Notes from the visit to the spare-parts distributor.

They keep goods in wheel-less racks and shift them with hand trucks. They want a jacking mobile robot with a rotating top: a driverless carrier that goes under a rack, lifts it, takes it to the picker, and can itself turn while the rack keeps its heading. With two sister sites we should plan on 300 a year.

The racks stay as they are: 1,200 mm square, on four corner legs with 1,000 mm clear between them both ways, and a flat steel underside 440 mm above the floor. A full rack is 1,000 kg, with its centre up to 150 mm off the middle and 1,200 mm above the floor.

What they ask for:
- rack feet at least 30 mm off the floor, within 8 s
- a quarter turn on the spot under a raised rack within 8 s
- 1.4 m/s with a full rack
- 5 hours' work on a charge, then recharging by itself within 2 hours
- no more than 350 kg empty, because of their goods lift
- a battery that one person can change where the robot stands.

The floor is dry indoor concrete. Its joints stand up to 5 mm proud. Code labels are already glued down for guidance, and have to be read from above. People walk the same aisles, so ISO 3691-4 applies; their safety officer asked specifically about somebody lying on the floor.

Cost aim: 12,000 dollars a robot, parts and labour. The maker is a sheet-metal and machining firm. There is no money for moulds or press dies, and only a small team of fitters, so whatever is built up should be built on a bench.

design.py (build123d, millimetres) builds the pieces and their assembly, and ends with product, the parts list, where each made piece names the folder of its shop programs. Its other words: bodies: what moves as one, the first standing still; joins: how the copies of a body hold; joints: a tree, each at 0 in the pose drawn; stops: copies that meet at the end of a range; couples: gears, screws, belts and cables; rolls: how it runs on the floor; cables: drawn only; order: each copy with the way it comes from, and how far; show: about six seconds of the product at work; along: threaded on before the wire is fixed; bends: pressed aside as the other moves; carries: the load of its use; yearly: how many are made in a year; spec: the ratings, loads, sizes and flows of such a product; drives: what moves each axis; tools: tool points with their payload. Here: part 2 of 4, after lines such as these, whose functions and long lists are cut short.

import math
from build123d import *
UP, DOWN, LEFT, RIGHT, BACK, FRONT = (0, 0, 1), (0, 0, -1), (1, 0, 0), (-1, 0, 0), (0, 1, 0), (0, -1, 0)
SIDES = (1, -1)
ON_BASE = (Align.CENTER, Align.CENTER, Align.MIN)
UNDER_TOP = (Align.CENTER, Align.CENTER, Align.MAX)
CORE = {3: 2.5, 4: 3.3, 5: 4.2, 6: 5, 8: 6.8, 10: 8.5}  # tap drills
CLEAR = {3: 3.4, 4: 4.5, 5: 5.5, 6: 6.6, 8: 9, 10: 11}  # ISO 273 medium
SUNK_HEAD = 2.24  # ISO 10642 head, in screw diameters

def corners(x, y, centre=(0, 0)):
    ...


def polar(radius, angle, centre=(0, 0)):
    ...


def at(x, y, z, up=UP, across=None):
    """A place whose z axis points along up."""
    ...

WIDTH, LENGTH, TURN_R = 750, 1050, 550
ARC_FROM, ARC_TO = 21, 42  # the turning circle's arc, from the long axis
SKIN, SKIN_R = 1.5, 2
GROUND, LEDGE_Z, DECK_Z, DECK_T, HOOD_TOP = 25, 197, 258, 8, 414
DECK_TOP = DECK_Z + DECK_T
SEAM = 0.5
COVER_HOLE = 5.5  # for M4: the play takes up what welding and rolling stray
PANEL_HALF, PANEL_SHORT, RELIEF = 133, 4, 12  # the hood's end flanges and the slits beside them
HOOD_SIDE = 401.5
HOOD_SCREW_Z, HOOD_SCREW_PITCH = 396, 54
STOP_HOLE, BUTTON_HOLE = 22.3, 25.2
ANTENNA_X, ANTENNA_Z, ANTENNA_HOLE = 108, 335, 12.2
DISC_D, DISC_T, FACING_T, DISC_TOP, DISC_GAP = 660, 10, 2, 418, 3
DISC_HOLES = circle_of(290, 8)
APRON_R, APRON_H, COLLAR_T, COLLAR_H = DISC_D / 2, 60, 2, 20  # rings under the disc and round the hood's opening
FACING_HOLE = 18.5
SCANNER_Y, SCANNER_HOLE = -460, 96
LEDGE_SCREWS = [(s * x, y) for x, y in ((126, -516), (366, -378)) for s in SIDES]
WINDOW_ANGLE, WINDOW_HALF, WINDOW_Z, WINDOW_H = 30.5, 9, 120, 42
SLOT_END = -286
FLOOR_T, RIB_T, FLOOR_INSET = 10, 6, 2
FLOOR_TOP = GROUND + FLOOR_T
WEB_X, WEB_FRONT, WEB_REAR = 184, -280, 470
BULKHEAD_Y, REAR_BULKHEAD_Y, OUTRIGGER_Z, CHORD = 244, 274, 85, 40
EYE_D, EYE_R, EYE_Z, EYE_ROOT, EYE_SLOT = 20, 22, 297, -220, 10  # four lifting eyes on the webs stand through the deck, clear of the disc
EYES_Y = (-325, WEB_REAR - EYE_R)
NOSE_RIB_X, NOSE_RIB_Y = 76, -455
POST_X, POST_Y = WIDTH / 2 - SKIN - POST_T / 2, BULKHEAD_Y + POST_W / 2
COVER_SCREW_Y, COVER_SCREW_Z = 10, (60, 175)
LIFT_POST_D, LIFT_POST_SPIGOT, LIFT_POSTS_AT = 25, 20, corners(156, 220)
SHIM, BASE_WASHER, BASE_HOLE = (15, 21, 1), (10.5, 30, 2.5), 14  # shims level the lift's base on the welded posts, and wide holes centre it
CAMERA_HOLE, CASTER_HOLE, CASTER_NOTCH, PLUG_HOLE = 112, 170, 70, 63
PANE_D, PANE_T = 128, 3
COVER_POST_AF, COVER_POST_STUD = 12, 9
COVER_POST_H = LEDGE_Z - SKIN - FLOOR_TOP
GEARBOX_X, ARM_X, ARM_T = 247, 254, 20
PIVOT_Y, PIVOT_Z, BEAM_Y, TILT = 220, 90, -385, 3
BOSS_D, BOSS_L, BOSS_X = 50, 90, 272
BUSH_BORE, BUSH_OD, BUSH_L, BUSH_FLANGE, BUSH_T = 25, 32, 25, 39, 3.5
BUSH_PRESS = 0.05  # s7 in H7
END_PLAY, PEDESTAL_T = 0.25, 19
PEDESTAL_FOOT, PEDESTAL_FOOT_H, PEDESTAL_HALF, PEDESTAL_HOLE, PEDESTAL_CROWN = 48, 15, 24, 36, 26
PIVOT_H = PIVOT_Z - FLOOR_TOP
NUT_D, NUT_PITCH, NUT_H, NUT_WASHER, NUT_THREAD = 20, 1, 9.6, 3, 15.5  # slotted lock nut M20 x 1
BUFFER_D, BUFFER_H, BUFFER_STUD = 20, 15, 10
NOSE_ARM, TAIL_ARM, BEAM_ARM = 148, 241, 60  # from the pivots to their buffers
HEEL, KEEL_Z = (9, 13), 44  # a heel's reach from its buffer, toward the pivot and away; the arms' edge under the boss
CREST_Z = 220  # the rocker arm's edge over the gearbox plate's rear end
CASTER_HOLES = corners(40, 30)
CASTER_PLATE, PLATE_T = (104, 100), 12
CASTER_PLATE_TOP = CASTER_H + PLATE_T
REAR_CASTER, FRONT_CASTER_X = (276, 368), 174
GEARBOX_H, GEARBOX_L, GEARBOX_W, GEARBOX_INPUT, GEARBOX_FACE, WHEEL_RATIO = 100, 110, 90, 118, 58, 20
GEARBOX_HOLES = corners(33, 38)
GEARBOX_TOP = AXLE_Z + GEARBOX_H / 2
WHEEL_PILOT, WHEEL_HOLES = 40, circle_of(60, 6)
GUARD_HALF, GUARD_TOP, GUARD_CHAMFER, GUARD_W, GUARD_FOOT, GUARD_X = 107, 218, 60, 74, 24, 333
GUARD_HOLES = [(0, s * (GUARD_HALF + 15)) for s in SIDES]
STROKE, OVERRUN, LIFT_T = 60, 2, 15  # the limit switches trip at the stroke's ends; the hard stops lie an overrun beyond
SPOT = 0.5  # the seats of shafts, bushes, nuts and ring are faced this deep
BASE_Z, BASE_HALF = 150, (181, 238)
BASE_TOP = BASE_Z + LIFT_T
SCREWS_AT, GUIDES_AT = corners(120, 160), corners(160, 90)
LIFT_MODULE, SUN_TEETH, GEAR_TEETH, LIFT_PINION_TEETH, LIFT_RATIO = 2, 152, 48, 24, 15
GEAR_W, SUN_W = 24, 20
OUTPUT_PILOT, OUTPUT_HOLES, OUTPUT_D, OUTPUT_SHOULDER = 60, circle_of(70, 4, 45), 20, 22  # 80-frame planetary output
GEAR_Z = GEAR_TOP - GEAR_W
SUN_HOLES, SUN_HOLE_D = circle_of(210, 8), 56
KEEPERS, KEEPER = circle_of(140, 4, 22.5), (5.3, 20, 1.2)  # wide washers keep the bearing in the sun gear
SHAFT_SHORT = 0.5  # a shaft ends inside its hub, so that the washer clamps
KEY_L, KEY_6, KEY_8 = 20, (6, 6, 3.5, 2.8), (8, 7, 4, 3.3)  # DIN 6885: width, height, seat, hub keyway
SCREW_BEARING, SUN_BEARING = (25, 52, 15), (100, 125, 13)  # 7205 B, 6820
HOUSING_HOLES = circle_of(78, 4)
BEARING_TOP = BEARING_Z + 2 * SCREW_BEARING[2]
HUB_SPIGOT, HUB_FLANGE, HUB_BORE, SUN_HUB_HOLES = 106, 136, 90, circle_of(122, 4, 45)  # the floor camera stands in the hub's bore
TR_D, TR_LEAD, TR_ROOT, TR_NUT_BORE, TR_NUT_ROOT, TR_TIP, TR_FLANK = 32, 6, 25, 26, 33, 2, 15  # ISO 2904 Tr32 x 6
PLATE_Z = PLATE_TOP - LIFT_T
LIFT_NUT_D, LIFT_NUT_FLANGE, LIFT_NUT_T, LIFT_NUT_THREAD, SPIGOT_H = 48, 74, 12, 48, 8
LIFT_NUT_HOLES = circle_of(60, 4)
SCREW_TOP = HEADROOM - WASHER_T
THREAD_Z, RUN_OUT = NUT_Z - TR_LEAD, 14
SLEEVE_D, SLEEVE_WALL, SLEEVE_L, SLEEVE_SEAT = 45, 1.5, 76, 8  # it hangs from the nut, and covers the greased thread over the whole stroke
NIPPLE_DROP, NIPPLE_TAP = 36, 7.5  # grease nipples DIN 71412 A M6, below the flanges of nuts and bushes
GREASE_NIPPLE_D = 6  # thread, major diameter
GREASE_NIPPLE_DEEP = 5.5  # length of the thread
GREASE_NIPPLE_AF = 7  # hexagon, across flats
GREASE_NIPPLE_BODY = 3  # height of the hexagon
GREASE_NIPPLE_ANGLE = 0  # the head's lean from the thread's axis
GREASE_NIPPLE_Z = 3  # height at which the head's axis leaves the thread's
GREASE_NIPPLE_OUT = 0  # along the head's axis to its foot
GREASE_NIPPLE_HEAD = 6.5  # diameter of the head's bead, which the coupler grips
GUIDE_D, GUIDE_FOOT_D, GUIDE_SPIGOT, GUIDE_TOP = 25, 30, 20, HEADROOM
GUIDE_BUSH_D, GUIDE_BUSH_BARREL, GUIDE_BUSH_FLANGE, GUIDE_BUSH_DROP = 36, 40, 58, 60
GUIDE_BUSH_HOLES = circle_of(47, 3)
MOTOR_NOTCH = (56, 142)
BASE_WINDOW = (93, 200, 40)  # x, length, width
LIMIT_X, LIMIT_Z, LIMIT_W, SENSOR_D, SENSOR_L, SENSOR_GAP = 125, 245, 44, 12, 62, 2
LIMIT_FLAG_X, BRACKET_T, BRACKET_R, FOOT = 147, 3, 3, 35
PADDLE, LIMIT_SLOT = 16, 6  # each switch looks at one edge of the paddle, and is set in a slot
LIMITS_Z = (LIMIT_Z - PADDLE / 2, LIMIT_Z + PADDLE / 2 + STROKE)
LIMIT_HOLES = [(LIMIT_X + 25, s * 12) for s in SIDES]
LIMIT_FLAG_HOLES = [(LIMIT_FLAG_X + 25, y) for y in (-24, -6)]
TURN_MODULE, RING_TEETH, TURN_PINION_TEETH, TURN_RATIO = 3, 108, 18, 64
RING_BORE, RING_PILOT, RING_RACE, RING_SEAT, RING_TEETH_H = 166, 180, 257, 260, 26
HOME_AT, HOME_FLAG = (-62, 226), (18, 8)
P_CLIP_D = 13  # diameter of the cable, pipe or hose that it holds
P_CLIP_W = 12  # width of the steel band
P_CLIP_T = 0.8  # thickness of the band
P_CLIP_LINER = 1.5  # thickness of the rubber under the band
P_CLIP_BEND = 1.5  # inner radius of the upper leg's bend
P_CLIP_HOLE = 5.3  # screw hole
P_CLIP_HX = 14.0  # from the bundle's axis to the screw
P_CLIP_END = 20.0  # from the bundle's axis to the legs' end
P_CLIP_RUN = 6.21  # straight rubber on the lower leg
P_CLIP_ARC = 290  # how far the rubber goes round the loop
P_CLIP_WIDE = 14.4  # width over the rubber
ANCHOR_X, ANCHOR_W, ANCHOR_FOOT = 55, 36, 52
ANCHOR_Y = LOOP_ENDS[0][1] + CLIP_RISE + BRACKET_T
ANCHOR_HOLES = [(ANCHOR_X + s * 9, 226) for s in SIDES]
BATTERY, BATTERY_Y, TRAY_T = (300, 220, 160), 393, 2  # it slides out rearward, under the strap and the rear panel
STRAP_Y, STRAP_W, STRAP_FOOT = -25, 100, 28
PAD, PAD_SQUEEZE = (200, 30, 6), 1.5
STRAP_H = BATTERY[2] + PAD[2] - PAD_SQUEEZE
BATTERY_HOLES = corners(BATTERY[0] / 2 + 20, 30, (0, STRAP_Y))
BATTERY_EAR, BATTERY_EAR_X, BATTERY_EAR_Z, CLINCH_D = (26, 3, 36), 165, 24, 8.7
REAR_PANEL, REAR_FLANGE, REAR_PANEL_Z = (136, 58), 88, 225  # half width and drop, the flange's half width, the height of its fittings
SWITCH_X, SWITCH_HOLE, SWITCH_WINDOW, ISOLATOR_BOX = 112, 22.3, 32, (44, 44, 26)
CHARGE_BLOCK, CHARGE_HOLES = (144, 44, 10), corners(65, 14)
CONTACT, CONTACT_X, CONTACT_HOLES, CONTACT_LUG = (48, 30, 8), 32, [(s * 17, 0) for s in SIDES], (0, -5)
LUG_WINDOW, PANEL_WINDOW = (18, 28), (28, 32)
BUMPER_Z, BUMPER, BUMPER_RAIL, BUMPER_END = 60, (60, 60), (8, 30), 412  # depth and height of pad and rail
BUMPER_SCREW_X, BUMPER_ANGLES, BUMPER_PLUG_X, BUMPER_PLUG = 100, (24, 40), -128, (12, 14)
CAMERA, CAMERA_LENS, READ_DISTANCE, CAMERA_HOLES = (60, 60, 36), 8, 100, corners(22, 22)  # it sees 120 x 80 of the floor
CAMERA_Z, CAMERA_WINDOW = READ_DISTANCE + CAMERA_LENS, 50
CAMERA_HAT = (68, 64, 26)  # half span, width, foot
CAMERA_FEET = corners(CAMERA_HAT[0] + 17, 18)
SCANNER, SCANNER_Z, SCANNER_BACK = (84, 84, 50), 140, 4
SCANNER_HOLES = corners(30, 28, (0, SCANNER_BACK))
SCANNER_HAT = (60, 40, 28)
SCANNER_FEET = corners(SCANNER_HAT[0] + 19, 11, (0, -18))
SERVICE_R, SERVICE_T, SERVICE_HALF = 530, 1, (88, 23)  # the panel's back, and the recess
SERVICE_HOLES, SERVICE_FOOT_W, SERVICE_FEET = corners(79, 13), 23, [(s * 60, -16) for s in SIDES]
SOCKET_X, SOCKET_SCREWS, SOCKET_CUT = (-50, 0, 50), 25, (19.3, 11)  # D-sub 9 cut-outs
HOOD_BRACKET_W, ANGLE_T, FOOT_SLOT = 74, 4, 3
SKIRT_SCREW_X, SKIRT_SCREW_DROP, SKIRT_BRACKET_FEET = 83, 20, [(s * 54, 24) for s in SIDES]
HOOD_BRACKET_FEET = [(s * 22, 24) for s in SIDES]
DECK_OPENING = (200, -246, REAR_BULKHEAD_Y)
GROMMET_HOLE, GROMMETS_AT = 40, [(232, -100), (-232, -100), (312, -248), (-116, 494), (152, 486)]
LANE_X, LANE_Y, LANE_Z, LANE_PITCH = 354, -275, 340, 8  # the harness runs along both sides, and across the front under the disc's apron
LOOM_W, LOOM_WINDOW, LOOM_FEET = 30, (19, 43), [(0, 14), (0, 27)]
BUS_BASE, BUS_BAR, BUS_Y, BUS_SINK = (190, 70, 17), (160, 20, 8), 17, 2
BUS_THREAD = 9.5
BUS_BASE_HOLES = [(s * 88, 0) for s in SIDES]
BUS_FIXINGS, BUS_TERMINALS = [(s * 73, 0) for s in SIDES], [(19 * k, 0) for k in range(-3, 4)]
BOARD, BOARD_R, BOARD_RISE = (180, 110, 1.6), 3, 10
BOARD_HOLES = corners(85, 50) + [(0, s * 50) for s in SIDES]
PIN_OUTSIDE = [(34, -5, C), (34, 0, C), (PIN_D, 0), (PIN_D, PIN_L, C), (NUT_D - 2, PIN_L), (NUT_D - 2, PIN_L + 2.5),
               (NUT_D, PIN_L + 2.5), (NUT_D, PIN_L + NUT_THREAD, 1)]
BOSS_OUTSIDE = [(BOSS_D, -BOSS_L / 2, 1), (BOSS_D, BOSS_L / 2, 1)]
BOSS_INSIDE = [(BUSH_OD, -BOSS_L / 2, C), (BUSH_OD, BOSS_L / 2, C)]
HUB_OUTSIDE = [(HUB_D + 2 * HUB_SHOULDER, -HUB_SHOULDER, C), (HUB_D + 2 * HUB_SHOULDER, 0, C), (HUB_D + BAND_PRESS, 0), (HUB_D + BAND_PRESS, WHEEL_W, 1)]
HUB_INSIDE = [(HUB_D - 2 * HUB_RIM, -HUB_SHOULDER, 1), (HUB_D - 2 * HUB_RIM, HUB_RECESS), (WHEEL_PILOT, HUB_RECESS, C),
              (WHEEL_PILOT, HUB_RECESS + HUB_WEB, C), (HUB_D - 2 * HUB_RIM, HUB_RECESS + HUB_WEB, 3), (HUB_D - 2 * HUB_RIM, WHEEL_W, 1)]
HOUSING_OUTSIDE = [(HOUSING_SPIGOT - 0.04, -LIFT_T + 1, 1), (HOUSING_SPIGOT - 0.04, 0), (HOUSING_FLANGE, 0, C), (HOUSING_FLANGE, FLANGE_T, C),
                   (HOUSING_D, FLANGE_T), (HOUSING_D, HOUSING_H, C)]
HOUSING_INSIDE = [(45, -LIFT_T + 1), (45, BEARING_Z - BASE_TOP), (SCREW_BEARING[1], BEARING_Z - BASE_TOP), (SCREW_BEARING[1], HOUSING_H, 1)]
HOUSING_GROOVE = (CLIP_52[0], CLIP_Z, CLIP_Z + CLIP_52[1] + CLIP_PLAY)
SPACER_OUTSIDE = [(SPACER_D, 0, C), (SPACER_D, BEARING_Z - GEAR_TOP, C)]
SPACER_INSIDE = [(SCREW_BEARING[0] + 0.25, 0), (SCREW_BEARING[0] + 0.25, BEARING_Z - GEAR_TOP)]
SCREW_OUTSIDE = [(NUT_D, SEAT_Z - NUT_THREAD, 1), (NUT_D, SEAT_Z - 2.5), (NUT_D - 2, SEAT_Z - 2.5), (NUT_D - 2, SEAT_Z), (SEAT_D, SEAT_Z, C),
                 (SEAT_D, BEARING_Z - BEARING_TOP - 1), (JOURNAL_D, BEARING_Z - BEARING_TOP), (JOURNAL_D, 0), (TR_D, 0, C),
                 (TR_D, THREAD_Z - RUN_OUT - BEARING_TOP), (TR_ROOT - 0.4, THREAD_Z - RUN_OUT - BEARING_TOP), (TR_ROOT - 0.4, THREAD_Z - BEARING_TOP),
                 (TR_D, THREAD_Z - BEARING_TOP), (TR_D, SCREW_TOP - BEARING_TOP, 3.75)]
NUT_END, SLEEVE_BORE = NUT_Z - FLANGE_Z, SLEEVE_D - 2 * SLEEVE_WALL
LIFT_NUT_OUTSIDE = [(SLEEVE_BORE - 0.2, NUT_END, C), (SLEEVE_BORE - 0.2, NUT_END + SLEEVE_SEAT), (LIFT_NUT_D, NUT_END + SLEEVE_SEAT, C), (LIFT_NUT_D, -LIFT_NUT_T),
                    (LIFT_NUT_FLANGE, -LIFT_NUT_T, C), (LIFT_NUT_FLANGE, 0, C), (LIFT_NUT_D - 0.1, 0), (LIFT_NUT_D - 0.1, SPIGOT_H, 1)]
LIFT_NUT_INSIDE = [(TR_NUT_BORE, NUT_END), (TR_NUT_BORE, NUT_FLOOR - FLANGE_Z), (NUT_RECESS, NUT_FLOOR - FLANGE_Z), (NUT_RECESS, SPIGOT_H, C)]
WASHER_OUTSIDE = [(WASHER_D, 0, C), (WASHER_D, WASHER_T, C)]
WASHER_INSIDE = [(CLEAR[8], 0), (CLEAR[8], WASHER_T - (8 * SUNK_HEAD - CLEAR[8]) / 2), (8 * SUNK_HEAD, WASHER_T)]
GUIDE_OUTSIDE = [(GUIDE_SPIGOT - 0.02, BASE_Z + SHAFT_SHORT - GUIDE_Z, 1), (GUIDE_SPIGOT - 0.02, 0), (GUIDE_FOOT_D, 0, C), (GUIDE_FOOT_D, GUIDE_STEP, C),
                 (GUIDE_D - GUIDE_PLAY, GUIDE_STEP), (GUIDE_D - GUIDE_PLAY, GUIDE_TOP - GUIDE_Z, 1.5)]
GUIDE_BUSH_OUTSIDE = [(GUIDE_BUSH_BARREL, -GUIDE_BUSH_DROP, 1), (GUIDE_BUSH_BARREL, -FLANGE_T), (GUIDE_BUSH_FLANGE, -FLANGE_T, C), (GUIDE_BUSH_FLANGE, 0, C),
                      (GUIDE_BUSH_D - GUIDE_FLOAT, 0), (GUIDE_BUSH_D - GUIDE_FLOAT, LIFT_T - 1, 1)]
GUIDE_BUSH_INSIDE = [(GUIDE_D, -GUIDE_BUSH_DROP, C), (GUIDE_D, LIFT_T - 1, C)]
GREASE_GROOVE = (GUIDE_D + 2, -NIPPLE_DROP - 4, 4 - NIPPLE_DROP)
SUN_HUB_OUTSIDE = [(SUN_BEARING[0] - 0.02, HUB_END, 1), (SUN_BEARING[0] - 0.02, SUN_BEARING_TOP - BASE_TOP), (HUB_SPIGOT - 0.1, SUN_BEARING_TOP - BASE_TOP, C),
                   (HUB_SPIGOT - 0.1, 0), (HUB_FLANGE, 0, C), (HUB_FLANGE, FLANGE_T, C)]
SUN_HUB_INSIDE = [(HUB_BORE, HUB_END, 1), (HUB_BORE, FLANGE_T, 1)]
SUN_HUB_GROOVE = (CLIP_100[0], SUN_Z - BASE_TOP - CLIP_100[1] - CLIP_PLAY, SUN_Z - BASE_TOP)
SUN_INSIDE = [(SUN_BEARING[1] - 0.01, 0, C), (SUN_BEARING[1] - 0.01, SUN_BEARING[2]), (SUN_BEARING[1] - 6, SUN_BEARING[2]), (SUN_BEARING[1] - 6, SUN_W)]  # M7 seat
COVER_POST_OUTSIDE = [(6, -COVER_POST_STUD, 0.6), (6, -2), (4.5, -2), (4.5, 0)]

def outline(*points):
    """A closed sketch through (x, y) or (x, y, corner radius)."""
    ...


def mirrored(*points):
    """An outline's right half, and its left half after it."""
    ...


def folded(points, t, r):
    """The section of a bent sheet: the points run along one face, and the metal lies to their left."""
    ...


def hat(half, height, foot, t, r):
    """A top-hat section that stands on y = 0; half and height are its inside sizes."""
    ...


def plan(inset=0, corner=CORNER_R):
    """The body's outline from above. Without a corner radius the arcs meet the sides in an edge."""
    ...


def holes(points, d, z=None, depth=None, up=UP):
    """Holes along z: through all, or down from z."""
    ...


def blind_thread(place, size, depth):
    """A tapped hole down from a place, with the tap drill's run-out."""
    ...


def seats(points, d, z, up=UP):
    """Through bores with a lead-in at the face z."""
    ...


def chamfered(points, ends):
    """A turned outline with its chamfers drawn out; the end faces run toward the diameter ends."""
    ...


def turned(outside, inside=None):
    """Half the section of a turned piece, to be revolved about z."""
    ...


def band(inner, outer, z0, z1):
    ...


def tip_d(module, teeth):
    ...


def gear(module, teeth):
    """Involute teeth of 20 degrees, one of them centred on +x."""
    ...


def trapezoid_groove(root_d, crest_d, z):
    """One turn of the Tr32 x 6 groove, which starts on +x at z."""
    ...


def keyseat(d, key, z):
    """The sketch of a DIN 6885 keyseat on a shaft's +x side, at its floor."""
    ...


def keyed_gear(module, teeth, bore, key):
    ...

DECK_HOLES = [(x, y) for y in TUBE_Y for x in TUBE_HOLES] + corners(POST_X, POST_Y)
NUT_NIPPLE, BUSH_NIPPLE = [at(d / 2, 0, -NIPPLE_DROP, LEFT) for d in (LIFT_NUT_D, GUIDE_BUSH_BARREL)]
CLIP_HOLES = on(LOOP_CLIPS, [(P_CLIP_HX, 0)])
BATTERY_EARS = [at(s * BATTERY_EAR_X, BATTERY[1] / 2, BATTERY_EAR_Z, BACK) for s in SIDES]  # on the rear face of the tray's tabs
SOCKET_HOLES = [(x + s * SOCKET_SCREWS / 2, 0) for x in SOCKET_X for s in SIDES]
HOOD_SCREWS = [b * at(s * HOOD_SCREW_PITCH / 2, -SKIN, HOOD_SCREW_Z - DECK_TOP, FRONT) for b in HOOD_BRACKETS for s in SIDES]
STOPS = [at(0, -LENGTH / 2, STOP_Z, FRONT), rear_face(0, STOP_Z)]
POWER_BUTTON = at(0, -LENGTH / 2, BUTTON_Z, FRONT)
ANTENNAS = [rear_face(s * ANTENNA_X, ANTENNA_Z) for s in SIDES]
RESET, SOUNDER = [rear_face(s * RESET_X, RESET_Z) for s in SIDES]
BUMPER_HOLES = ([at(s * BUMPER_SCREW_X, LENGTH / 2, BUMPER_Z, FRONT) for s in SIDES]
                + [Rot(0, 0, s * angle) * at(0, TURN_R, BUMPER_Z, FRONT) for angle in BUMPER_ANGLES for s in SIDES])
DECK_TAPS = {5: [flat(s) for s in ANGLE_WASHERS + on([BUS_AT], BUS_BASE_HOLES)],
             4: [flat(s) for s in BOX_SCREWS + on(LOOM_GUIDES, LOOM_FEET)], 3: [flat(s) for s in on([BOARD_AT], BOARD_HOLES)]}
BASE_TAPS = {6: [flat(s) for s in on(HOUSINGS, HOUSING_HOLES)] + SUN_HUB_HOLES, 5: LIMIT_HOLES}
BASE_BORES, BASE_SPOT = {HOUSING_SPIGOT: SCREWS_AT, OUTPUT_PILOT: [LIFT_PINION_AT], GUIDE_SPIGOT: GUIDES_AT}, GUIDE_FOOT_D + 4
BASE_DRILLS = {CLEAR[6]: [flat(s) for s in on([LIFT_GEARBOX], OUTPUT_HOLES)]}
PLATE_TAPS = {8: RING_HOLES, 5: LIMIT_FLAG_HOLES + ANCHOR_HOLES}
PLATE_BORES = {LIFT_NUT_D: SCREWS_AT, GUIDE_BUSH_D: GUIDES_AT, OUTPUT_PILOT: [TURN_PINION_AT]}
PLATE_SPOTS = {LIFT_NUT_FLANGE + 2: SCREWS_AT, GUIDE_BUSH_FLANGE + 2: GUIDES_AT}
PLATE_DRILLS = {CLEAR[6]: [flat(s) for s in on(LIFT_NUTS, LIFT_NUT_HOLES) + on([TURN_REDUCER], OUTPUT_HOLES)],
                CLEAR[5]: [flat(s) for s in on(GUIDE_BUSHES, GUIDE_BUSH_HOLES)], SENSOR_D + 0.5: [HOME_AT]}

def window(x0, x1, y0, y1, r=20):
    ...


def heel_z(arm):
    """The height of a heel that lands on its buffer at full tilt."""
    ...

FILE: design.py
def make_rocker_arm():
    sole, nose, seat = GEARBOX_TOP + PLATE_T, 8 - GEARBOX_L / 2, REAR_CASTER[1] - CASTER_PLATE[1] / 2 - 4
    front, rear = PIVOT_Y - NOSE_ARM, PIVOT_Y + TAIL_ARM
    with BuildPart() as part:
        extrude(outline((nose, sole), (front - HEEL[1], sole, 3), (front - HEEL[1], heel_z(NOSE_ARM)), (front + HEEL[0], heel_z(NOSE_ARM)), (front + HEEL[0] + 6, 150, 12),
                        (PIVOT_Y - 32, KEEL_Z, 20), (PIVOT_Y + 38, KEEL_Z, 20), (REAR_BULKHEAD_Y - 6, 100, 8), (seat, CASTER_PLATE_TOP, 10),
                        (rear - HEEL[0], CASTER_PLATE_TOP, 8), (rear - HEEL[0], heel_z(TAIL_ARM)), (rear + HEEL[1], heel_z(TAIL_ARM)), (rear + HEEL[1], 164, 25),
                        (seat, 178, 60), (PIVOT_Y + 20, 138, 40), (PIVOT_Y - 60, 134, 40), (front + 14, CREST_Z, 30), (30, CREST_Z, 40), (nose, 182, 5)), ARM_T)
        holes([(PIVOT_Y, PIVOT_Z)], BOSS_D + 0.4)
    return part.part


def make_caster_beam():
    end, heel = FRONT_CASTER_X + CASTER_PLATE[0] / 2 - 8, BEAM_ARM + HEEL[1]
    with BuildPart() as part:  # if a buffer gives, the shoulder beyond the heel lands on the nose rib
        extrude(outline(*mirrored((28, KEEL_Z, 10), (40, heel_z(BEAM_ARM), 10), (heel, heel_z(BEAM_ARM)), (heel, 78, 2), (NOSE_RIB_X + 10, 78, 5),
                                  (end - CASTER_PLATE[0] + 2, CASTER_PLATE_TOP, 3), (end, CASTER_PLATE_TOP), (end, 158, 5), (100, 174, 30), (45, 136, 30))), ARM_T)
        holes([(0, PIVOT_Z)], BOSS_D + 0.4)
    return part.part


def make_pivot_boss():
    with BuildPart() as part:
        revolve(turned(BOSS_OUTSIDE, BOSS_INSIDE), Axis.Z)
    return part.part


def make_gearbox_plate():
    with BuildPart() as part:
        with BuildSketch():
            RectangleRounded(GEARBOX_W, GEARBOX_L, 6)
        extrude(amount=PLATE_T)
        holes(GEARBOX_HOLES, CLEAR[8])
    return part.part


def make_caster_plate():
    with BuildPart() as part:
        with BuildSketch():
            RectangleRounded(*CASTER_PLATE, 10)
        extrude(amount=PLATE_T)
        holes(CASTER_HOLES, 8)
    return part.part


def make_pedestal():
    top = PIVOT_H + PEDESTAL_CROWN
    with BuildPart() as part:
        extrude(outline(*mirrored((PEDESTAL_FOOT, 0), (PEDESTAL_FOOT, PEDESTAL_FOOT_H, 2), (PEDESTAL_HALF, PEDESTAL_FOOT_H, 3), (PEDESTAL_HALF, top, 10))), PEDESTAL_T)
        seats([(0, PIVOT_H)], BUSH_BORE, PEDESTAL_T)
        with Locations(*[at(s * PEDESTAL_HOLE, 0, PEDESTAL_T / 2, BACK) for s in SIDES]):
            Hole(CLEAR[10] / 2)
        with Locations(at(0, top, PEDESTAL_T / 2, BACK)):  # a set screw keeps the pin from turning
            Cylinder(8 / 2, PEDESTAL_CROWN, align=UNDER_TOP, mode=Mode.SUBTRACT)
    return part.part


def make_pivot_pin():
    with BuildPart() as part:
        revolve(turned(PIN_OUTSIDE), Axis.Z)
    return part.part


def make_wheel_hub():
    with BuildPart() as part:
        revolve(turned(HUB_OUTSIDE, HUB_INSIDE), Axis.Z)
        holes(WHEEL_HOLES, CLEAR[8])
    return part.part


def make_wheel_guard():
    top = GUARD_TOP - FLOOR_TOP
    arch = mirrored((GUARD_HALF + GUARD_FOOT, 0), (GUARD_HALF, 0), (GUARD_HALF, top - GUARD_CHAMFER), (GUARD_HALF - GUARD_CHAMFER, top))
    with BuildPart() as part:
        extrude(Plane.YZ * folded(arch[::-1], SKIN, SKIN_R), GUARD_W / 2, dir=LEFT, both=True)
        holes(GUARD_HOLES, CLEAR[5])
    return part.part


# ---- Lift

def make_lift_base():
    with BuildPart() as part:
        with BuildSketch():
            add(outline(*mirrored((BASE_HALF[0], -BASE_HALF[1], 12), (*BASE_HALF, 12), (MOTOR_NOTCH[0], BASE_HALF[1], 8), (*MOTOR_NOTCH, 15))))
            with Locations(*[(s * BASE_WINDOW[0], 0) for s in SIDES]):
                SlotOverall(*BASE_WINDOW[1:], rotation=90, mode=Mode.SUBTRACT)
        extrude(amount=LIFT_T)
        holes(LIFT_POSTS_AT, BASE_HOLE)
        holes(GUIDES_AT, BASE_SPOT, LIFT_T, SPOT)
        seats([(0, 0)], HUB_SPIGOT, LIFT_T)
        for d, points in BASE_BORES.items():
            seats(points, d, LIFT_T - SPOT * (points is GUIDES_AT))
        for d, points in (BASE_TAPS | BASE_DRILLS).items():
            holes(points, d)
    return part.part


def make_bearing_housing():
    with BuildPart() as part:
        revolve(turned(HOUSING_OUTSIDE, HOUSING_INSIDE), Axis.Z)
        revolve(band(HOUSING_GROOVE[0] - 5, *HOUSING_GROOVE), Axis.Z, mode=Mode.SUBTRACT)
        holes(HOUSING_HOLES, CLEAR[6])
    return part.part


def make_lift_screw():
    first = THREAD_Z - TR_LEAD - BEARING_TOP
    groove = trapezoid_groove(TR_ROOT, TR_D, first)
    with BuildPart() as part:
        revolve(turned(SCREW_OUTSIDE), Axis.Z)
        for turn in range((SCREW_TOP - THREAD_Z) // TR_LEAD + 2):
            add(Pos(0, 0, turn * TR_LEAD) * groove, mode=Mode.SUBTRACT)
        extrude(keyseat(SCREW_BEARING[0], KEY_8, GEAR_Z + GEAR_W / 2 + SHAFT_SHORT - BEARING_TOP), KEY_8[1], mode=Mode.SUBTRACT)
        blind_thread(at(0, 0, SCREW_TOP - BEARING_TOP), 8, 18)
    return part.part


def make_lift_nut():
    groove = trapezoid_groove(TR_NUT_ROOT, TR_NUT_BORE, NUT_END - 1.5 * TR_LEAD)
    with BuildPart() as part:
        revolve(turned(LIFT_NUT_OUTSIDE, LIFT_NUT_INSIDE), Axis.Z)
        for turn in range(LIFT_NUT_THREAD // TR_LEAD + 2):
            add(Pos(0, 0, turn * TR_LEAD) * groove, mode=Mode.SUBTRACT)
        holes(LIFT_NUT_HOLES, 6)
        with Locations(NUT_NIPPLE):
            Cylinder(6 / 2, NIPPLE_TAP, align=UNDER_TOP, mode=Mode.SUBTRACT)
            Cylinder(CORE[6] / 2, LIFT_NUT_D / 2, align=UNDER_TOP, mode=Mode.SUBTRACT)
    return part.part


def make_screw_sleeve():
    with BuildPart() as part:
        revolve(band(SLEEVE_BORE, SLEEVE_D, -SLEEVE_L, 0), Axis.Z)
    return part.part


def make_gear_spacer():
    with BuildPart() as part:
        revolve(turned(SPACER_OUTSIDE, SPACER_INSIDE), Axis.Z)
    return part.part


def make_screw_gear():
    return keyed_gear(LIFT_MODULE, GEAR_TEETH, SCREW_BEARING[0], KEY_8)


def make_lift_pinion():
    return keyed_gear(LIFT_MODULE, LIFT_PINION_TEETH, OUTPUT_D, KEY_6)


def make_sun_gear():
    with BuildPart() as part:
        extrude(gear(LIFT_MODULE, SUN_TEETH), SUN_W)
        revolve(turned(chamfered(SUN_INSIDE, tip_d(LIFT_MODULE, SUN_TEETH))), Axis.Z, mode=Mode.SUBTRACT)
        holes(SUN_HOLES, SUN_HOLE_D)
        for point in KEEPERS:
            blind_thread(at(*point, 0, DOWN), 5, 11)
    return part.part


def make_sun_hub():
    with BuildPart() as part:
        revolve(turned(SUN_HUB_OUTSIDE, SUN_HUB_INSIDE), Axis.Z)
        revolve(band(SUN_HUB_GROOVE[0], HUB_SPIGOT, *SUN_HUB_GROOVE[1:]), Axis.Z, mode=Mode.SUBTRACT)
        holes(SUN_HUB_HOLES, CLEAR[6])
    return part.part


def make_end_washer():
    with BuildPart() as part:
        revolve(turned(WASHER_OUTSIDE, WASHER_INSIDE), Axis.Z)
    return part.part


def make_guide_shaft():
    with BuildPart() as part:
        revolve(turned(GUIDE_OUTSIDE), Axis.Z)
        blind_thread(at(0, 0, GUIDE_OUTSIDE[0][1], DOWN), 8, 18)
    return part.part


def make_guide_bush():
    with BuildPart() as part:
        revolve(turned(GUIDE_BUSH_OUTSIDE, GUIDE_BUSH_INSIDE), Axis.Z)
        revolve(band(GUIDE_D - 1, *GREASE_GROOVE), Axis.Z, mode=Mode.SUBTRACT)
        holes(GUIDE_BUSH_HOLES, 5)
        with Locations(BUSH_NIPPLE):
            Cylinder(6 / 2, GUIDE_BUSH_BARREL / 2, align=UNDER_TOP, mode=Mode.SUBTRACT)
    return part.part


def make_lift_plate():
    with BuildPart() as part:
        extrude(outline(*mirrored((150, -200, 25), (194, -110, 25), (194, 110, 25), (150, 200, 25), (112, 200, 15), (84, 242, 15))), LIFT_T)
        holes([(0, 0)], RING_SEAT, LIFT_T, SPOT)
        seats([(0, 0)], RING_PILOT, LIFT_T - SPOT)
        for d, points in PLATE_SPOTS.items():
            holes(points, d, 0, SPOT, DOWN)
        for d, points in PLATE_BORES.items():
            seats(points, d, SPOT * (points in PLATE_SPOTS.values()), DOWN)
        for d, points in (PLATE_TAPS | PLATE_DRILLS).items():
            holes(points, d)
    return part.part


def make_limit_bracket():
    with BuildPart() as part:
        extrude(Plane.XZ * folded([(0, LIMITS_Z[1] + 18 - BASE_TOP), (0, 0), (FOOT, 0)], BRACKET_T, BRACKET_R), LIMIT_W / 2, dir=BACK, both=True)
        holes([(x - LIMIT_X, y) for x, y in LIMIT_HOLES], CLEAR[5])
        with BuildSketch(Plane.YZ):
            with Locations(*[(0, z - BASE_TOP) for z in LIMITS_Z]):
                SlotCenterToCenter(LIMIT_SLOT, SENSOR_D + 0.5, rotation=90)
        extrude(amount=BRACKET_T, mode=Mode.SUBTRACT)
    return part.part


def make_limit_flag():
    drop = PLATE_Z - LIMIT_Z
    edges = (LIMIT_FLAG_HOLES[0][1] - 9, LIMIT_FLAG_HOLES[1][1] + 15)
    with BuildPart() as part:
        extrude(Plane.XZ.offset(-edges[0]) * folded([(FOOT, 0), (0, 0), (0, -drop - PADDLE / 2)], BRACKET_T, BRACKET_R), edges[1] - edges[0], dir=BACK)
        with BuildSketch(Plane.YZ):  # only the paddle at the stem's end passes the switches
            add(outline((-16, PADDLE / 2 - drop, 4), (2 * edges[1], PADDLE / 2 - drop), (2 * edges[1], -24), (-16, -24, 4)))
        extrude(amount=BRACKET_T, mode=Mode.SUBTRACT)
        holes([(x - LIMIT_FLAG_X, y) for x, y in LIMIT_FLAG_HOLES], CLEAR[5])
    return part.part


def make_loop_anchor():
    clip = CLIP_HOLES[0].position
    with BuildPart() as part:
        extrude(Plane.YZ * folded([(0, clip.Z - 11 - PLATE_Z), (0, 0), (-ANCHOR_FOOT, 0)], BRACKET_T, BRACKET_R), ANCHOR_W / 2, dir=LEFT, both=True)
        holes([(x - ANCHOR_X, y - ANCHOR_Y) for x, y in ANCHOR_HOLES], CLEAR[5])
        with Locations(at(clip.X - ANCHOR_X, 0, clip.Z - PLATE_Z, BACK)):
            Hole(5 / 2)
    return part.part


# ---- Turntable

def make_turn_pinion():
    return keyed_gear(TURN_MODULE, TURN_PINION_TEETH, OUTPUT_D, KEY_6)


def make_disc():
    with BuildPart() as part:
        Cylinder(DISC_D / 2, DISC_T, align=ON_BASE)
        with Locations(*[(*p, DISC_T) for p in DISC_HOLES]):
            CounterSinkHole(CLEAR[8] / 2, 8 * SUNK_HEAD / 2, counter_sink_angle=90)
    return part.part


def make_disc_facing():
    with BuildPart() as part:
        Cylinder(DISC_D / 2, FACING_T, align=ON_BASE)
        holes(DISC_HOLES, FACING_HOLE)
    return part.part


def make_disc_apron():  # flush with the disc's rim, it keeps the gap shut and the seal on its track over the whole stroke
    with BuildPart() as part:
        revolve(band(2 * (APRON_R - SKIN), 2 * APRON_R, -APRON_H, 0), Axis.Z)
    return part.part


def make_home_flag():
    with BuildPart() as part:
        Cylinder(HOME_FLAG[0] / 2, HOME_FLAG[1], align=ON_BASE)
    return part.part


# ---- Covers

def skirt(top):
    """The wall round the nose, from one side post to the other."""
    with BuildPart() as part:
        with BuildSketch(Plane.XY.offset(GROUND)):
            add(plan())
            add(plan(SKIN), mode=Mode.SUBTRACT)
            with Locations((0, -POST_Y - SEAM / 2)):
                Rectangle(2 * WIDTH, LENGTH, align=(Align.CENTER, Align.MAX), mode=Mode.INTERSECT)
        extrude(amount=top - GROUND)
        with Locations(*[at(0, -POST_Y - COVER_SCREW_Y, z, LEFT) for z in COVER_SCREW_Z]):
            Hole(COVER_HOLE / 2)
    return part.part


def make_front_skirt():
    with BuildPart() as part:
        add(skirt(LEDGE_Z - SKIN - SEAM))
        with Locations(POWER_BUTTON):
            Cylinder(BUTTON_HOLE / 2, 4 * SKIN, mode=Mode.SUBTRACT)
        with BuildSketch(Plane.XY.offset(WINDOW_Z)):  # the service window
            Polygon((0, 0), *[polar(TURN_R + 20, WINDOW_ANGLE - 90 + s * WINDOW_HALF) for s in (-1, 1)], align=None)
        extrude(amount=WINDOW_H / 2, both=True, mode=Mode.SUBTRACT)
    return part.part

def make_rear_skirt():
    with BuildPart() as part:
        add(skirt(DECK_Z - SEAM))
        with BuildSketch(Plane.XZ.offset(LENGTH / 2)):
            with Locations(*[(s * SKIRT_SCREW_X, DECK_Z - SKIRT_SCREW_DROP) for s in SIDES]):
                Circle(COVER_HOLE / 2)
            with Locations(*[(s * SWITCH_X, REAR_PANEL_Z) for s in SIDES]):
                Circle(SWITCH_WINDOW / 2)
            with Locations((0, REAR_PANEL_Z)):
                RectangleRounded(CHARGE_BLOCK[0] + 3, CHARGE_BLOCK[1] + 3, 5.5)
            with Locations((-BUMPER_PLUG_X, BUMPER_Z)):
                Circle(BUMPER_PLUG[0] / 2 + 1)
        extrude(amount=-SKIN, mode=Mode.SUBTRACT)
        with Locations(*[Rot(0, 0, 180) * hole for hole in BUMPER_HOLES]):
            Cylinder(CLEAR[6] / 2, 4 * SKIN, mode=Mode.SUBTRACT)
    return part.part


def make_ledge():
    bend = SLOT_END - SKIN_R
    with BuildPart() as part:
        with BuildSketch():
            add(plan())
            with Locations((0, bend)):
                Rectangle(2 * WIDTH, LENGTH, align=(Align.CENTER, Align.MAX), mode=Mode.INTERSECT)
        extrude(amount=SKIN)
        wall = [(bend - 10, 0), (SLOT_END + SKIN, 0), (SLOT_END + SKIN, DECK_Z - SEAM - LEDGE_Z + SKIN)]  # the slot's back wall
        extrude(Plane.YZ * folded(wall, SKIN, SKIN_R), WIDTH / 2, dir=LEFT, both=True)
        with Locations(*[(s * (WEB_X + RIB_T / 2), SLOT_END, 10) for s in SIDES]):  # notches pass the front lifting eyes; the webs close them
            Box(EYE_SLOT, 4 * SKIN, DECK_Z, align=ON_BASE, mode=Mode.SUBTRACT)
        holes([(0, SCANNER_Y)], SCANNER_HOLE)
        holes(LEDGE_SCREWS, COVER_HOLE)
    return part.part


def make_cover_post():
    with BuildPart() as part:
        with BuildSketch():
            RegularPolygon(COVER_POST_AF / 2, 6, major_radius=False)
        extrude(amount=COVER_POST_H)
        revolve(turned(COVER_POST_OUTSIDE), Axis.Z)
        blind_thread(at(0, 0, COVER_POST_H), 4, 11)
    return part.part


def make_side_hatch():
    half = POST_Y - SEAM / 2
    with BuildPart() as part:
        extrude(outline(*mirrored((half, GROUND, 1), (half, DECK_Z - SEAM, 1))), SKIN)
        holes([(s * (POST_Y - COVER_SCREW_Y), z) for s in SIDES for z in COVER_SCREW_Z], COVER_HOLE)
    return part.part


def make_upper_deck():
    with BuildPart() as part:
        with BuildSketch():
            add(plan(SEAM, corner=3))
            add(window(-DECK_OPENING[0], *DECK_OPENING, 8), mode=Mode.SUBTRACT)
            for x in (s * (WEB_X + RIB_T / 2) for s in SIDES):
                for y0, y1 in ((EYES_Y[0] - EYE_R - 3, EYE_ROOT), (EYES_Y[1] - EYE_R - 3, WEB_REAR + 3)):
                    add(window(x - EYE_SLOT / 2, x + EYE_SLOT / 2, y0, y1, 2), mode=Mode.SUBTRACT)
        extrude(amount=DECK_T)
        holes(GROMMETS_AT, GROMMET_HOLE)
        holes(DECK_HOLES, CLEAR[4])
        for size, points in DECK_TAPS.items():
            holes(points, size)
    return part.part


def make_hood():
    bend, drop = SKIN + SKIN_R, HOOD_TOP - DECK_TOP
    with BuildPart() as part:
        with BuildSketch():
            add(plan(corner=0))
            Rectangle(WIDTH - 2 * bend, LENGTH, mode=Mode.INTERSECT)
            with Locations(*[(0, s * LENGTH / 2) for s in SIDES]):
                Rectangle(2 * PANEL_HALF, 2 * bend, mode=Mode.SUBTRACT)
            with Locations(*corners(PANEL_HALF + SKIN / 2, LENGTH / 2)):
                SlotOverall(2 * RELIEF, SKIN, rotation=90, mode=Mode.SUBTRACT)
        extrude(amount=-SKIN)
        for plane, half, low, wide in ((Plane.XZ, WIDTH / 2, -drop, HOOD_SIDE), (Plane.YZ, LENGTH / 2, PANEL_SHORT - drop, PANEL_HALF)):
            flange = plane.offset(-wide) * folded([(half, low), (half, 0), (half - 2 * RELIEF, 0)], SKIN, SKIN_R)
            for turn in (0, 180):
                extrude(Rot(0, 0, turn) * flange, 2 * wide, dir=plane.z_dir.rotate(Axis.Z, turn))
        holes([(0, 0)], DISC_D + 2 * DISC_GAP)
        for places, d in ((HOOD_SCREWS, COVER_HOLE), ([*STOPS, SOUNDER], STOP_HOLE), ([RESET], BUTTON_HOLE), (ANTENNAS, ANTENNA_HOLE)):
            with Locations(*[Pos(0, 0, -HOOD_TOP) * p for p in places]):
                Cylinder(d / 2, 4 * SKIN, mode=Mode.SUBTRACT)
    return part.part


def make_hood_cheek():
    corner = Vector(WIDTH / 2, (TURN_R - WIDTH / 2 * math.sin(math.radians(ARC_TO))) / math.cos(math.radians(ARC_TO)))
    end = corner + Vector(*polar(0.8, 180 - ARC_TO))  # it stops short of the side wall; the seam is welded and dressed
    square = Vector(*polar(100, 90 - ARC_TO))
    with BuildPart() as part:
        with BuildSketch():
            add(plan(corner=0))
            add(plan(SKIN, corner=0), mode=Mode.SUBTRACT)
            Polygon((PANEL_HALF + SEAM, end.Y - square.Y), end - square, end + square, (PANEL_HALF + SEAM, LENGTH), align=None, mode=Mode.INTERSECT)
        extrude(amount=(HOOD_TOP - SKIN - DECK_TOP) / 2, both=True)
    return part.part


def make_hood_collar():  # it stiffens the rim of the hood's opening
    bore = DISC_D + 2 * DISC_GAP
    with BuildPart() as part:
        revolve(band(bore, bore + 2 * COLLAR_T, -COLLAR_H, 0), Axis.Z)
    return part.part


def cover_angle(width, z, screws, feet):
    """An angle that is tapped for a cover at height z; slots in its foot set the cover flush."""
    with BuildPart() as part:
        extrude(Plane.YZ * folded([(0, z + 10), (0, 0), (FOOT, 0)], ANGLE_T, ANGLE_T), width / 2, dir=LEFT, both=True)
        with BuildSketch():
            with Locations(*feet):
                SlotCenterToCenter(FOOT_SLOT, CLEAR[5], rotation=90)
        extrude(amount=ANGLE_T, mode=Mode.SUBTRACT)
        with Locations(*[at(x, 0, z, FRONT) for x in screws]):
            Hole(4 / 2)
    return part.part


def make_hood_bracket():
    z = HOOD_SCREW_Z - DECK_TOP
    with BuildPart() as part:
        add(cover_angle(HOOD_BRACKET_W, z, [s * HOOD_SCREW_PITCH / 2 for s in SIDES], HOOD_BRACKET_FEET))
        extrude(Plane.XZ * window(-22, 22, 28, z - 18), ANGLE_T, dir=BACK, mode=Mode.SUBTRACT)
    return part.part


def make_skirt_bracket():  # the rear panel
    (half, drop), z = REAR_PANEL, DECK_Z - REAR_PANEL_Z
    with BuildPart() as part:
        add(cover_angle(2 * REAR_FLANGE, SKIRT_SCREW_DROP, [s * SKIRT_SCREW_X for s in SIDES], SKIRT_BRACKET_FEET))
        with BuildSketch(Plane.XZ):
            add(window(-half, half, 2 * ANGLE_T + 2, drop, 4))
        extrude(amount=-ANGLE_T)
        with BuildSketch(Plane.XZ):
            with Locations(*[(s * SKIRT_SCREW_X, SKIRT_SCREW_DROP) for s in SIDES]):
                Circle(4 / 2)
            with Locations(*[(s * SWITCH_X, z) for s in SIDES]):
                Circle(SWITCH_HOLE / 2)
            with Locations(*[(s * CONTACT_X, z) for s in SIDES]):
                RectangleRounded(*PANEL_WINDOW, 6)
            with Locations(*[(x, z + y) for x, y in CHARGE_HOLES]):
                Circle(CLEAR[4] / 2)
        extrude(amount=-ANGLE_T, mode=Mode.SUBTRACT)
    return part.part


def make_service_panel():
    """A tray of bright stainless steel behind the skirt's window; its walls follow the skirt."""
    x, y = SERVICE_HALF
    r = 1.5 * SERVICE_T
    with BuildPart() as part:
        extrude(Plane.YZ * folded([(-y - SERVICE_T, 25), (-y - SERVICE_T, 0), (y + SERVICE_T, 0), (y + SERVICE_T, 25)], SERVICE_T, r), x - r - SEAM, dir=LEFT, both=True)
        with BuildSketch(Plane.XZ):
            with Locations((0, -SERVICE_R)):
                Circle(TURN_R - SKIN - SEAM)
        extrude(amount=2 * y, both=True, mode=Mode.INTERSECT)
        end = round(math.sqrt((TURN_R - SKIN - SEAM) ** 2 - (x + SERVICE_T) ** 2) - SERVICE_R, 1)
        extrude(Plane.XZ * folded([(-x - SERVICE_T, end), (-x - SERVICE_T, 0), (x + SERVICE_T, 0), (x + SERVICE_T, end)], SERVICE_T, r), y - r - SEAM, dir=BACK, both=True)
        with BuildSketch():
            with Locations(*[(x, 0) for x in SOCKET_X]):
                RectangleRounded(*SOCKET_CUT, 2)
        extrude(amount=SERVICE_T, mode=Mode.SUBTRACT)
        holes(SERVICE_HOLES + SOCKET_HOLES, CLEAR[3])
    return part.part


def make_service_bracket():
    z = WINDOW_Z - FLOOR_TOP
    with BuildPart() as part:
        extrude(Plane.YZ * folded([(-SERVICE_FOOT_W, 0), (0, 0), (0, z + SERVICE_HALF[1])], BRACKET_T, BRACKET_R), SERVICE_HALF[0], dir=LEFT, both=True)
        with BuildSketch(Plane.XZ):
            with Locations((0, z)):
                RectangleRounded(2 * SOCKET_X[-1] + 40, 24, 4)
        extrude(amount=BRACKET_T, mode=Mode.SUBTRACT)
        holes(SERVICE_FEET, CLEAR[5])
        with Locations(*[at(x, 0, z + y, BACK) for x, y in SERVICE_HOLES]):
            Hole(3 / 2)
    return part.part


# ---- Brackets and electrics

def make_scanner_bracket():
    half, leg, foot = SCANNER_HAT
    height = SCANNER_Z - FLOOR_TOP - BRACKET_T
    front = SCANNER_BACK - SCANNER[1] / 2
    with BuildPart() as part:
        extrude(Plane.XZ.offset(-front) * hat(half, height, foot, BRACKET_T, BRACKET_R), SCANNER[1], dir=BACK)
        with BuildSketch(Plane.YZ):  # the legs stand ahead of the nose ribs
            add(outline((front + leg, -1), (SCANNER[1], -1), (SCANNER[1], height - 20), (front + SCANNER[1], height - 20), (front + leg, 25)))
        extrude(amount=half + foot, both=True, mode=Mode.SUBTRACT)
        holes(SCANNER_FEET + SCANNER_HOLES, CLEAR[5])
    return part.part


def make_camera_bracket():
    half, width, foot = CAMERA_HAT
    with BuildPart() as part:
        extrude(Plane.XZ * hat(half, CAMERA_Z - BRACKET_T - FLOOR_TOP, foot, BRACKET_T, BRACKET_R), width / 2, dir=BACK, both=True)
        holes(CAMERA_FEET, CLEAR[5])
        holes(CAMERA_HOLES, CLEAR[4])
        holes([(0, 0)], CAMERA_WINDOW)
    return part.part


def make_camera_pane():
    with BuildPart() as part:
        Cylinder(PANE_D / 2, PANE_T, align=ON_BASE)
    return part.part


def make_battery_pad():
    with BuildPart() as part:
        with BuildSketch():
            RectangleRounded(*PAD[:2], 8)
        extrude(amount=-PAD[2])
    return part.part


def make_battery_tray():
    front, rear, top = -BATTERY[1] / 2 - TRAY_T - SEAM, BATTERY[1] / 2, BATTERY_EAR_Z + 12
    half = BATTERY[0] / 2 + STRAP_FOOT
    with BuildPart() as part:
        extrude(Plane.YZ * folded([(front, 20), (front, 0), (rear, 0), (rear, top)], TRAY_T, TRAY_T), half, dir=LEFT, both=True)
        with Locations((0, rear, 0)):  # the rear edge is open between two tabs, which take the battery's ears
            Box(2 * (half - BATTERY_EAR[0]), 8 * TRAY_T, 2 * top, mode=Mode.SUBTRACT)
        holes(BATTERY_HOLES, CLEAR[6])
        with Locations(*BATTERY_EARS):
            Cylinder(CLINCH_D / 2, TRAY_T, align=UNDER_TOP, mode=Mode.SUBTRACT)
    return part.part


def make_battery_strap():
    with BuildPart() as part:
        extrude(Plane.XZ * hat(BATTERY[0] / 2 + SEAM, STRAP_H, STRAP_FOOT - SEAM, TRAY_T, TRAY_T), STRAP_W / 2, dir=BACK, both=True)
        holes([(x, y - STRAP_Y) for x, y in BATTERY_HOLES], CLEAR[6])
    return part.part


def make_loom_guide():
    z = LANE_Z - DECK_TOP
    with BuildPart() as part:
        extrude(Plane.YZ * folded([(0, z + LOOM_WINDOW[1] / 2 + 6), (0, 0), (FOOT, 0)], BRACKET_T, BRACKET_R), LOOM_W / 2, dir=LEFT, both=True)
        with BuildSketch(Plane.XZ):
            with Locations((0, z)):
                RectangleRounded(*LOOM_WINDOW, 4)
        extrude(amount=-BRACKET_T, mode=Mode.SUBTRACT)
        holes(LOOM_FEET, CLEAR[4])
    return part.part


def make_charge_block():
    with BuildPart() as part:
        with BuildSketch():
            RectangleRounded(*CHARGE_BLOCK[:2], 4)
            with Locations(*[(s * CONTACT_X, 0) for s in SIDES]):  # the lugs reach the copper through these
                RectangleRounded(*LUG_WINDOW, 4.5, mode=Mode.SUBTRACT)
        extrude(amount=CHARGE_BLOCK[2])
        holes(CHARGE_HOLES + [(s * CONTACT_X + x, y) for s in SIDES for x, y in CONTACT_HOLES], 4)
    return part.part


def make_charge_contact():
    with BuildPart() as part:
        with BuildSketch():
            RectangleRounded(*CONTACT[:2], 4)
        extrude(amount=CONTACT[2])
        with Locations(*[(*p, CONTACT[2]) for p in CONTACT_HOLES]):
            CounterSinkHole(CLEAR[4] / 2, 4 * SUNK_HEAD / 2, counter_sink_angle=90)
        holes([CONTACT_LUG], 6)
    return part.part


def make_bus_base():
    with BuildPart() as part:
        with BuildSketch():
            RectangleRounded(*BUS_BASE[:2], 4)
        extrude(amount=BUS_BASE[2])
        with BuildSketch(Plane.XY.offset(BUS_BASE[2])):
            with Locations(*[(0, s * BUS_Y) for s in SIDES]):
                RectangleRounded(BUS_BAR[0] + 0.6, BUS_BAR[1] + 0.6, 4.3)
        extrude(amount=-BUS_SINK, mode=Mode.SUBTRACT)
        holes(BUS_BASE_HOLES, CLEAR[5])
        for side in SIDES:
            for x, _ in BUS_FIXINGS:
                blind_thread(at(x, side * BUS_Y, BUS_BASE[2] - BUS_SINK), 4, BUS_THREAD)
    return part.part


def make_bus_bar():
    with BuildPart() as part:
        with BuildSketch():
            RectangleRounded(*BUS_BAR[:2], 4)
        extrude(amount=BUS_BAR[2])
        holes(BUS_FIXINGS, CLEAR[4])
        holes(BUS_TERMINALS, 6)
    return part.part


def make_control_board():
    with BuildPart() as part:
        with BuildSketch():
            RectangleRounded(*BOARD[:2], BOARD_R)
        extrude(amount=BOARD[2])
        holes(BOARD_HOLES, 3.2)
    return part.part


# ---- Standard parts

KEY_AF = {3: 2, 4: 2.5, 5: 3, 6: 4, 8: 5, 10: 6}


def hex_socket(af, z, depth):
    with BuildSketch(Plane.XY.offset(z - depth)) as sketch:
        RegularPolygon(af / 2, 6, major_radius=False)
    return sketch.sketch


def screw(outside, af, depth):
    with BuildPart() as part:
        revolve(turned(outside), Axis.Z)
        extrude(hex_socket(af, outside[-1][1], depth), depth, mode=Mode.SUBTRACT)
    return part.part


def make_cap_screw(d, length):
    head, af = {3: (5.5, 2.5), 4: (7, 3), 5: (8.5, 4), 6: (10, 5), 8: (13, 6), 10: (16, 8)}[d]
    return screw([(d, -length, 0.5), (d, 0), (head, 0), (head, d, 0.1 * d)], af, 0.55 * d)


def make_button_screw(d, length):
    head, high = {3: 5.7, 4: 7.6, 5: 9.5, 6: 10.5}[d], 0.55 * d
    with BuildPart() as part:
        with BuildSketch(Plane.XZ):
            with BuildLine():
                Polyline((0.4 * d, high), (0, high), (0, -length), (d / 2 - 0.5, -length), (d / 2, 0.5 - length), (d / 2, 0), (head / 2, 0), (head / 2, 0.15 * high))
                RadiusArc((0.4 * d, high), (head / 2, 0.15 * high), d)
            make_face()
        revolve(axis=Axis.Z)
        extrude(hex_socket(KEY_AF[d], high, 0.6 * high), high, mode=Mode.SUBTRACT)
    return part.part


def make_sunk_screw(d, length):
    return screw([(d, -length, 0.5), (d, -(SUNK_HEAD - 1) * d / 2), (SUNK_HEAD * d, 0)], KEY_AF[d], 0.4 * d)


def make_set_screw(d, length):
    return screw([(d, -length, 0.6), (d, 0)], d / 2, 0.55 * d)


def make_nut(d, af, height):
    with BuildPart() as part:
        extrude(hex_socket(af, 0, 0), height)
        holes([(0, 0)], d)
    return part.part


def make_washer(bore, d, t):
    with BuildPart() as part:
        revolve(band(bore, d, 0, t), Axis.Z)
    return part.part


def make_lock_nut():
    with BuildPart() as part:
        revolve(turned([(32, 0, 1), (32, 6), (28, 6), (28, NUT_H, 1)], [(NUT_D, 0), (NUT_D, NUT_H)]), Axis.Z)
        with PolarLocations(16, 4):
            Box(4, 4, 2 * NUT_H, mode=Mode.SUBTRACT)
    return part.part


def make_key(key):
    with BuildPart() as part:
        with BuildSketch():
            SlotOverall(KEY_L, key[0])
        extrude(amount=key[1])
        chamfer(part.edges().filter_by(Plane.XY), 0.3 if key[0] > 6 else 0.25)
    return part.part


def make_circlip(clip, way):
    """It sits on its groove's floor, and thins toward its two lugs; way is 1 on a shaft and -1 in a bore."""
    groove, t, width, lug = clip
    with BuildPart() as part:
        revolve(band(*sorted((groove, groove + 2 * way * lug)), 0, t), Axis.Z)
        with BuildSketch():
            Circle(groove)
            with Locations((0, way * 0.2 * width)):
                Circle(groove / 2 + way * 0.8 * width, mode=Mode.INTERSECT if way > 0 else Mode.SUBTRACT)
            Rectangle(24, groove, align=(Align.CENTER, Align.MAX))
            Rectangle(9, groove, align=(Align.CENTER, Align.MAX), mode=Mode.SUBTRACT)
        extrude(amount=t, mode=Mode.INTERSECT)
        holes([(s * 8, -math.sqrt((groove / 2 + way * lug * 0.6) ** 2 - 8 ** 2)) for s in SIDES], 2.5)
    return part.part


def make_inner_ring(bearing):
    bore, outside, width = bearing
    land = bore + 0.33 * (outside - bore)
    with BuildPart() as part:
        revolve(turned([(land, 0), (land, width)], [(bore, 0, 0.6), (bore, width, 0.6)]), Axis.Z)
    return part.part


def make_outer_ring(bearing):
    bore, outside, width = bearing
    land, seal = bore + 0.7 * (outside - bore), bore + 0.33 * (outside - bore) + 0.1
    with BuildPart() as part:
        revolve(turned([(outside, 0, 0.6), (outside, width, 0.6)], [(land, 0), (land, 1), (seal, 1), (seal, width - 1), (land, width - 1), (land, width)]), Axis.Z)
    return part.part


def make_pivot_bush():
    with BuildPart() as part:
        revolve(turned([(BUSH_OD + BUSH_PRESS, BUSH_T - BUSH_L, 0.6), (BUSH_OD + BUSH_PRESS, 0), (BUSH_FLANGE, 0), (BUSH_FLANGE, BUSH_T)],
                       [(BUSH_BORE, BUSH_T - BUSH_L, 0.6), (BUSH_BORE, BUSH_T, 0.6)]), Axis.Z)
    return part.part


def make_buffer():
    with BuildPart() as part:
        revolve(turned([(6, -BUFFER_STUD, 0.5), (6, 0), (BUFFER_D, 0), (BUFFER_D, BUFFER_H)]), Axis.Z)
    return part.part


def make_grommet():
    with BuildPart() as part:
        revolve(turned([(48, -DECK_T - 2.2, 0.8), (48, -DECK_T), (GROMMET_HOLE, -DECK_T), (GROMMET_HOLE, 0), (48, 0), (48, 2.2, 0.8)],
                       [(32, -DECK_T - 2.2, 1), (32, 2.2, 1)]), Axis.Z)
    return part.part


def make_floor_plug():
    lip = PLUG_HOLE + 5
    with BuildPart() as part:
        revolve(turned([(lip, -FLOOR_T - 1.5, 0.8), (lip, -FLOOR_T), (PLUG_HOLE, -FLOOR_T), (PLUG_HOLE, 0), (lip, 0), (lip, 2, 1)]), Axis.Z)
        holes([(0, 0)], PLUG_HOLE - 6, 2, FLOOR_T + 1)
    return part.part


def make_clinch_nut():
    with BuildPart() as part:
        revolve(turned([(CLINCH_D, -0.9), (CLINCH_D, 0), (11, 0), (11, 4)], [(6, -0.9), (6, 4)]), Axis.Z)
    return part.part


def make_grease_nipple_nipple():
    lean = math.radians(GREASE_NIPPLE_ANGLE)
    along = (math.sin(lean), 0, math.cos(lean))
    with BuildPart() as nipple:
        Cylinder(GREASE_NIPPLE_D / 2, GREASE_NIPPLE_DEEP, align=(Align.CENTER, Align.CENTER, Align.MAX))
        chamfer(nipple.edges().group_by(Axis.Z)[0], 0.6)
        with BuildSketch():
            RegularPolygon(GREASE_NIPPLE_AF / 2, 6, major_radius=False, rotation=30)  # a flat faces +x
        extrude(amount=GREASE_NIPPLE_BODY)
        with BuildSketch(Plane(origin=(0, 0, GREASE_NIPPLE_Z), x_dir=(along[2], 0, -along[0]), z_dir=(0, -1, 0))):  # half the head
            f = GREASE_NIPPLE_OUT
            Polygon((0, 0), (3, 0), (3, f), (2.45, f + 1.4), (2.45, f + 2.8), (GREASE_NIPPLE_HEAD / 2, f + 3.8), (GREASE_NIPPLE_HEAD / 2, f + 4.9), (1.6, f + 7.5), (0, f + 7.5), align=None)
        revolve(axis=Axis((0, 0, GREASE_NIPPLE_Z), along))
        with Locations(Plane(origin=(0, 0, GREASE_NIPPLE_Z), x_dir=(along[2], 0, -along[0]), z_dir=along).offset(GREASE_NIPPLE_OUT + 7.5)):
            Cylinder(1, 1, mode=Mode.SUBTRACT)
            with Locations((0, 0, -0.9)):
                Sphere(0.9)  # the ball that closes it
        with Locations((0, 0, -GREASE_NIPPLE_DEEP)):
            Cylinder(1.25, GREASE_NIPPLE_DEEP + GREASE_NIPPLE_Z, align=(Align.CENTER, Align.CENTER, Align.MIN), mode=Mode.SUBTRACT)
    return nipple.part


def make_p_clip_band():
    r, b = P_CLIP_D / 2 + P_CLIP_LINER + P_CLIP_T / 2, P_CLIP_BEND + P_CLIP_T / 2  # to the middle of the band: the loop, the upper leg's bend
    zl, zu = r + P_CLIP_T / 2, 1.5 * P_CLIP_T + 0.2
    fall = math.asin((zl - zu - b) / (r + b))
    xb = (r + b) * math.cos(fall)
    deg = math.degrees(fall)
    with BuildPart() as band:
        with BuildLine(Plane.XZ) as path:
            Line((P_CLIP_END, P_CLIP_T / 2), (0, P_CLIP_T / 2))
            CenterArc((0, zl), r, -90, -270 - deg)
            CenterArc((xb, zu + b), b, 180 - deg, 90 + deg)
            Line((xb, zu), (P_CLIP_END, zu))
        with BuildSketch(Plane(origin=(P_CLIP_END, 0, P_CLIP_T / 2), x_dir=(0, 1, 0), z_dir=(-1, 0, 0))):
            Rectangle(P_CLIP_W, P_CLIP_T)
        sweep(path=path.line)
        with Locations((P_CLIP_HX, 0)):
            Cylinder(P_CLIP_HOLE / 2, 10, mode=Mode.SUBTRACT)
        fillet(band.edges().filter_by(Axis.Z).group_by(Axis.X)[-1], 0.4 * P_CLIP_W)  # the legs' rounded ends
    return band.part


def make_p_clip_liner():
    r = P_CLIP_D / 2 + P_CLIP_LINER  # the band's inside
    zl = r + P_CLIP_T
    with BuildPart() as liner:
        with BuildSketch(Plane.YZ) as channel:  # a channel that grips the band's edges
            with Locations((0, (P_CLIP_T + P_CLIP_LINER - 0.8) / 2)):
                Rectangle(P_CLIP_WIDE, P_CLIP_T + P_CLIP_LINER + 0.8)
            with Locations((0, P_CLIP_T / 2)):
                Rectangle(P_CLIP_W + 0.1, P_CLIP_T + 0.1, mode=Mode.SUBTRACT)
            with Locations((0, -0.5)):
                Rectangle(P_CLIP_W - 4, 1.2, mode=Mode.SUBTRACT)
        extrude(amount=P_CLIP_RUN)
        revolve(channel.sketch, axis=Axis((0, 0, zl), (0, 1, 0)), revolution_arc=P_CLIP_ARC)
        split(bisect_by=Plane.XY)  # the screw presses the lips flat on the face below
    return liner.part


def make_standoff():
    with BuildPart() as part:
        revolve(turned([(6.5, 0, 0.44), (6.5, BOARD_RISE, 0.44)]), Axis.Z)
        extrude(Rot(0, 0, 30) * hex_socket(5.5, 0, 0), BOARD_RISE, mode=Mode.INTERSECT)
        revolve(turned([(3, -6, 0.3), (3, -0.75), (2.35, -0.75), (2.35, 0)]), Axis.Z)
        holes([(0, 0)], 3, BOARD_RISE, 6)
    return part.part
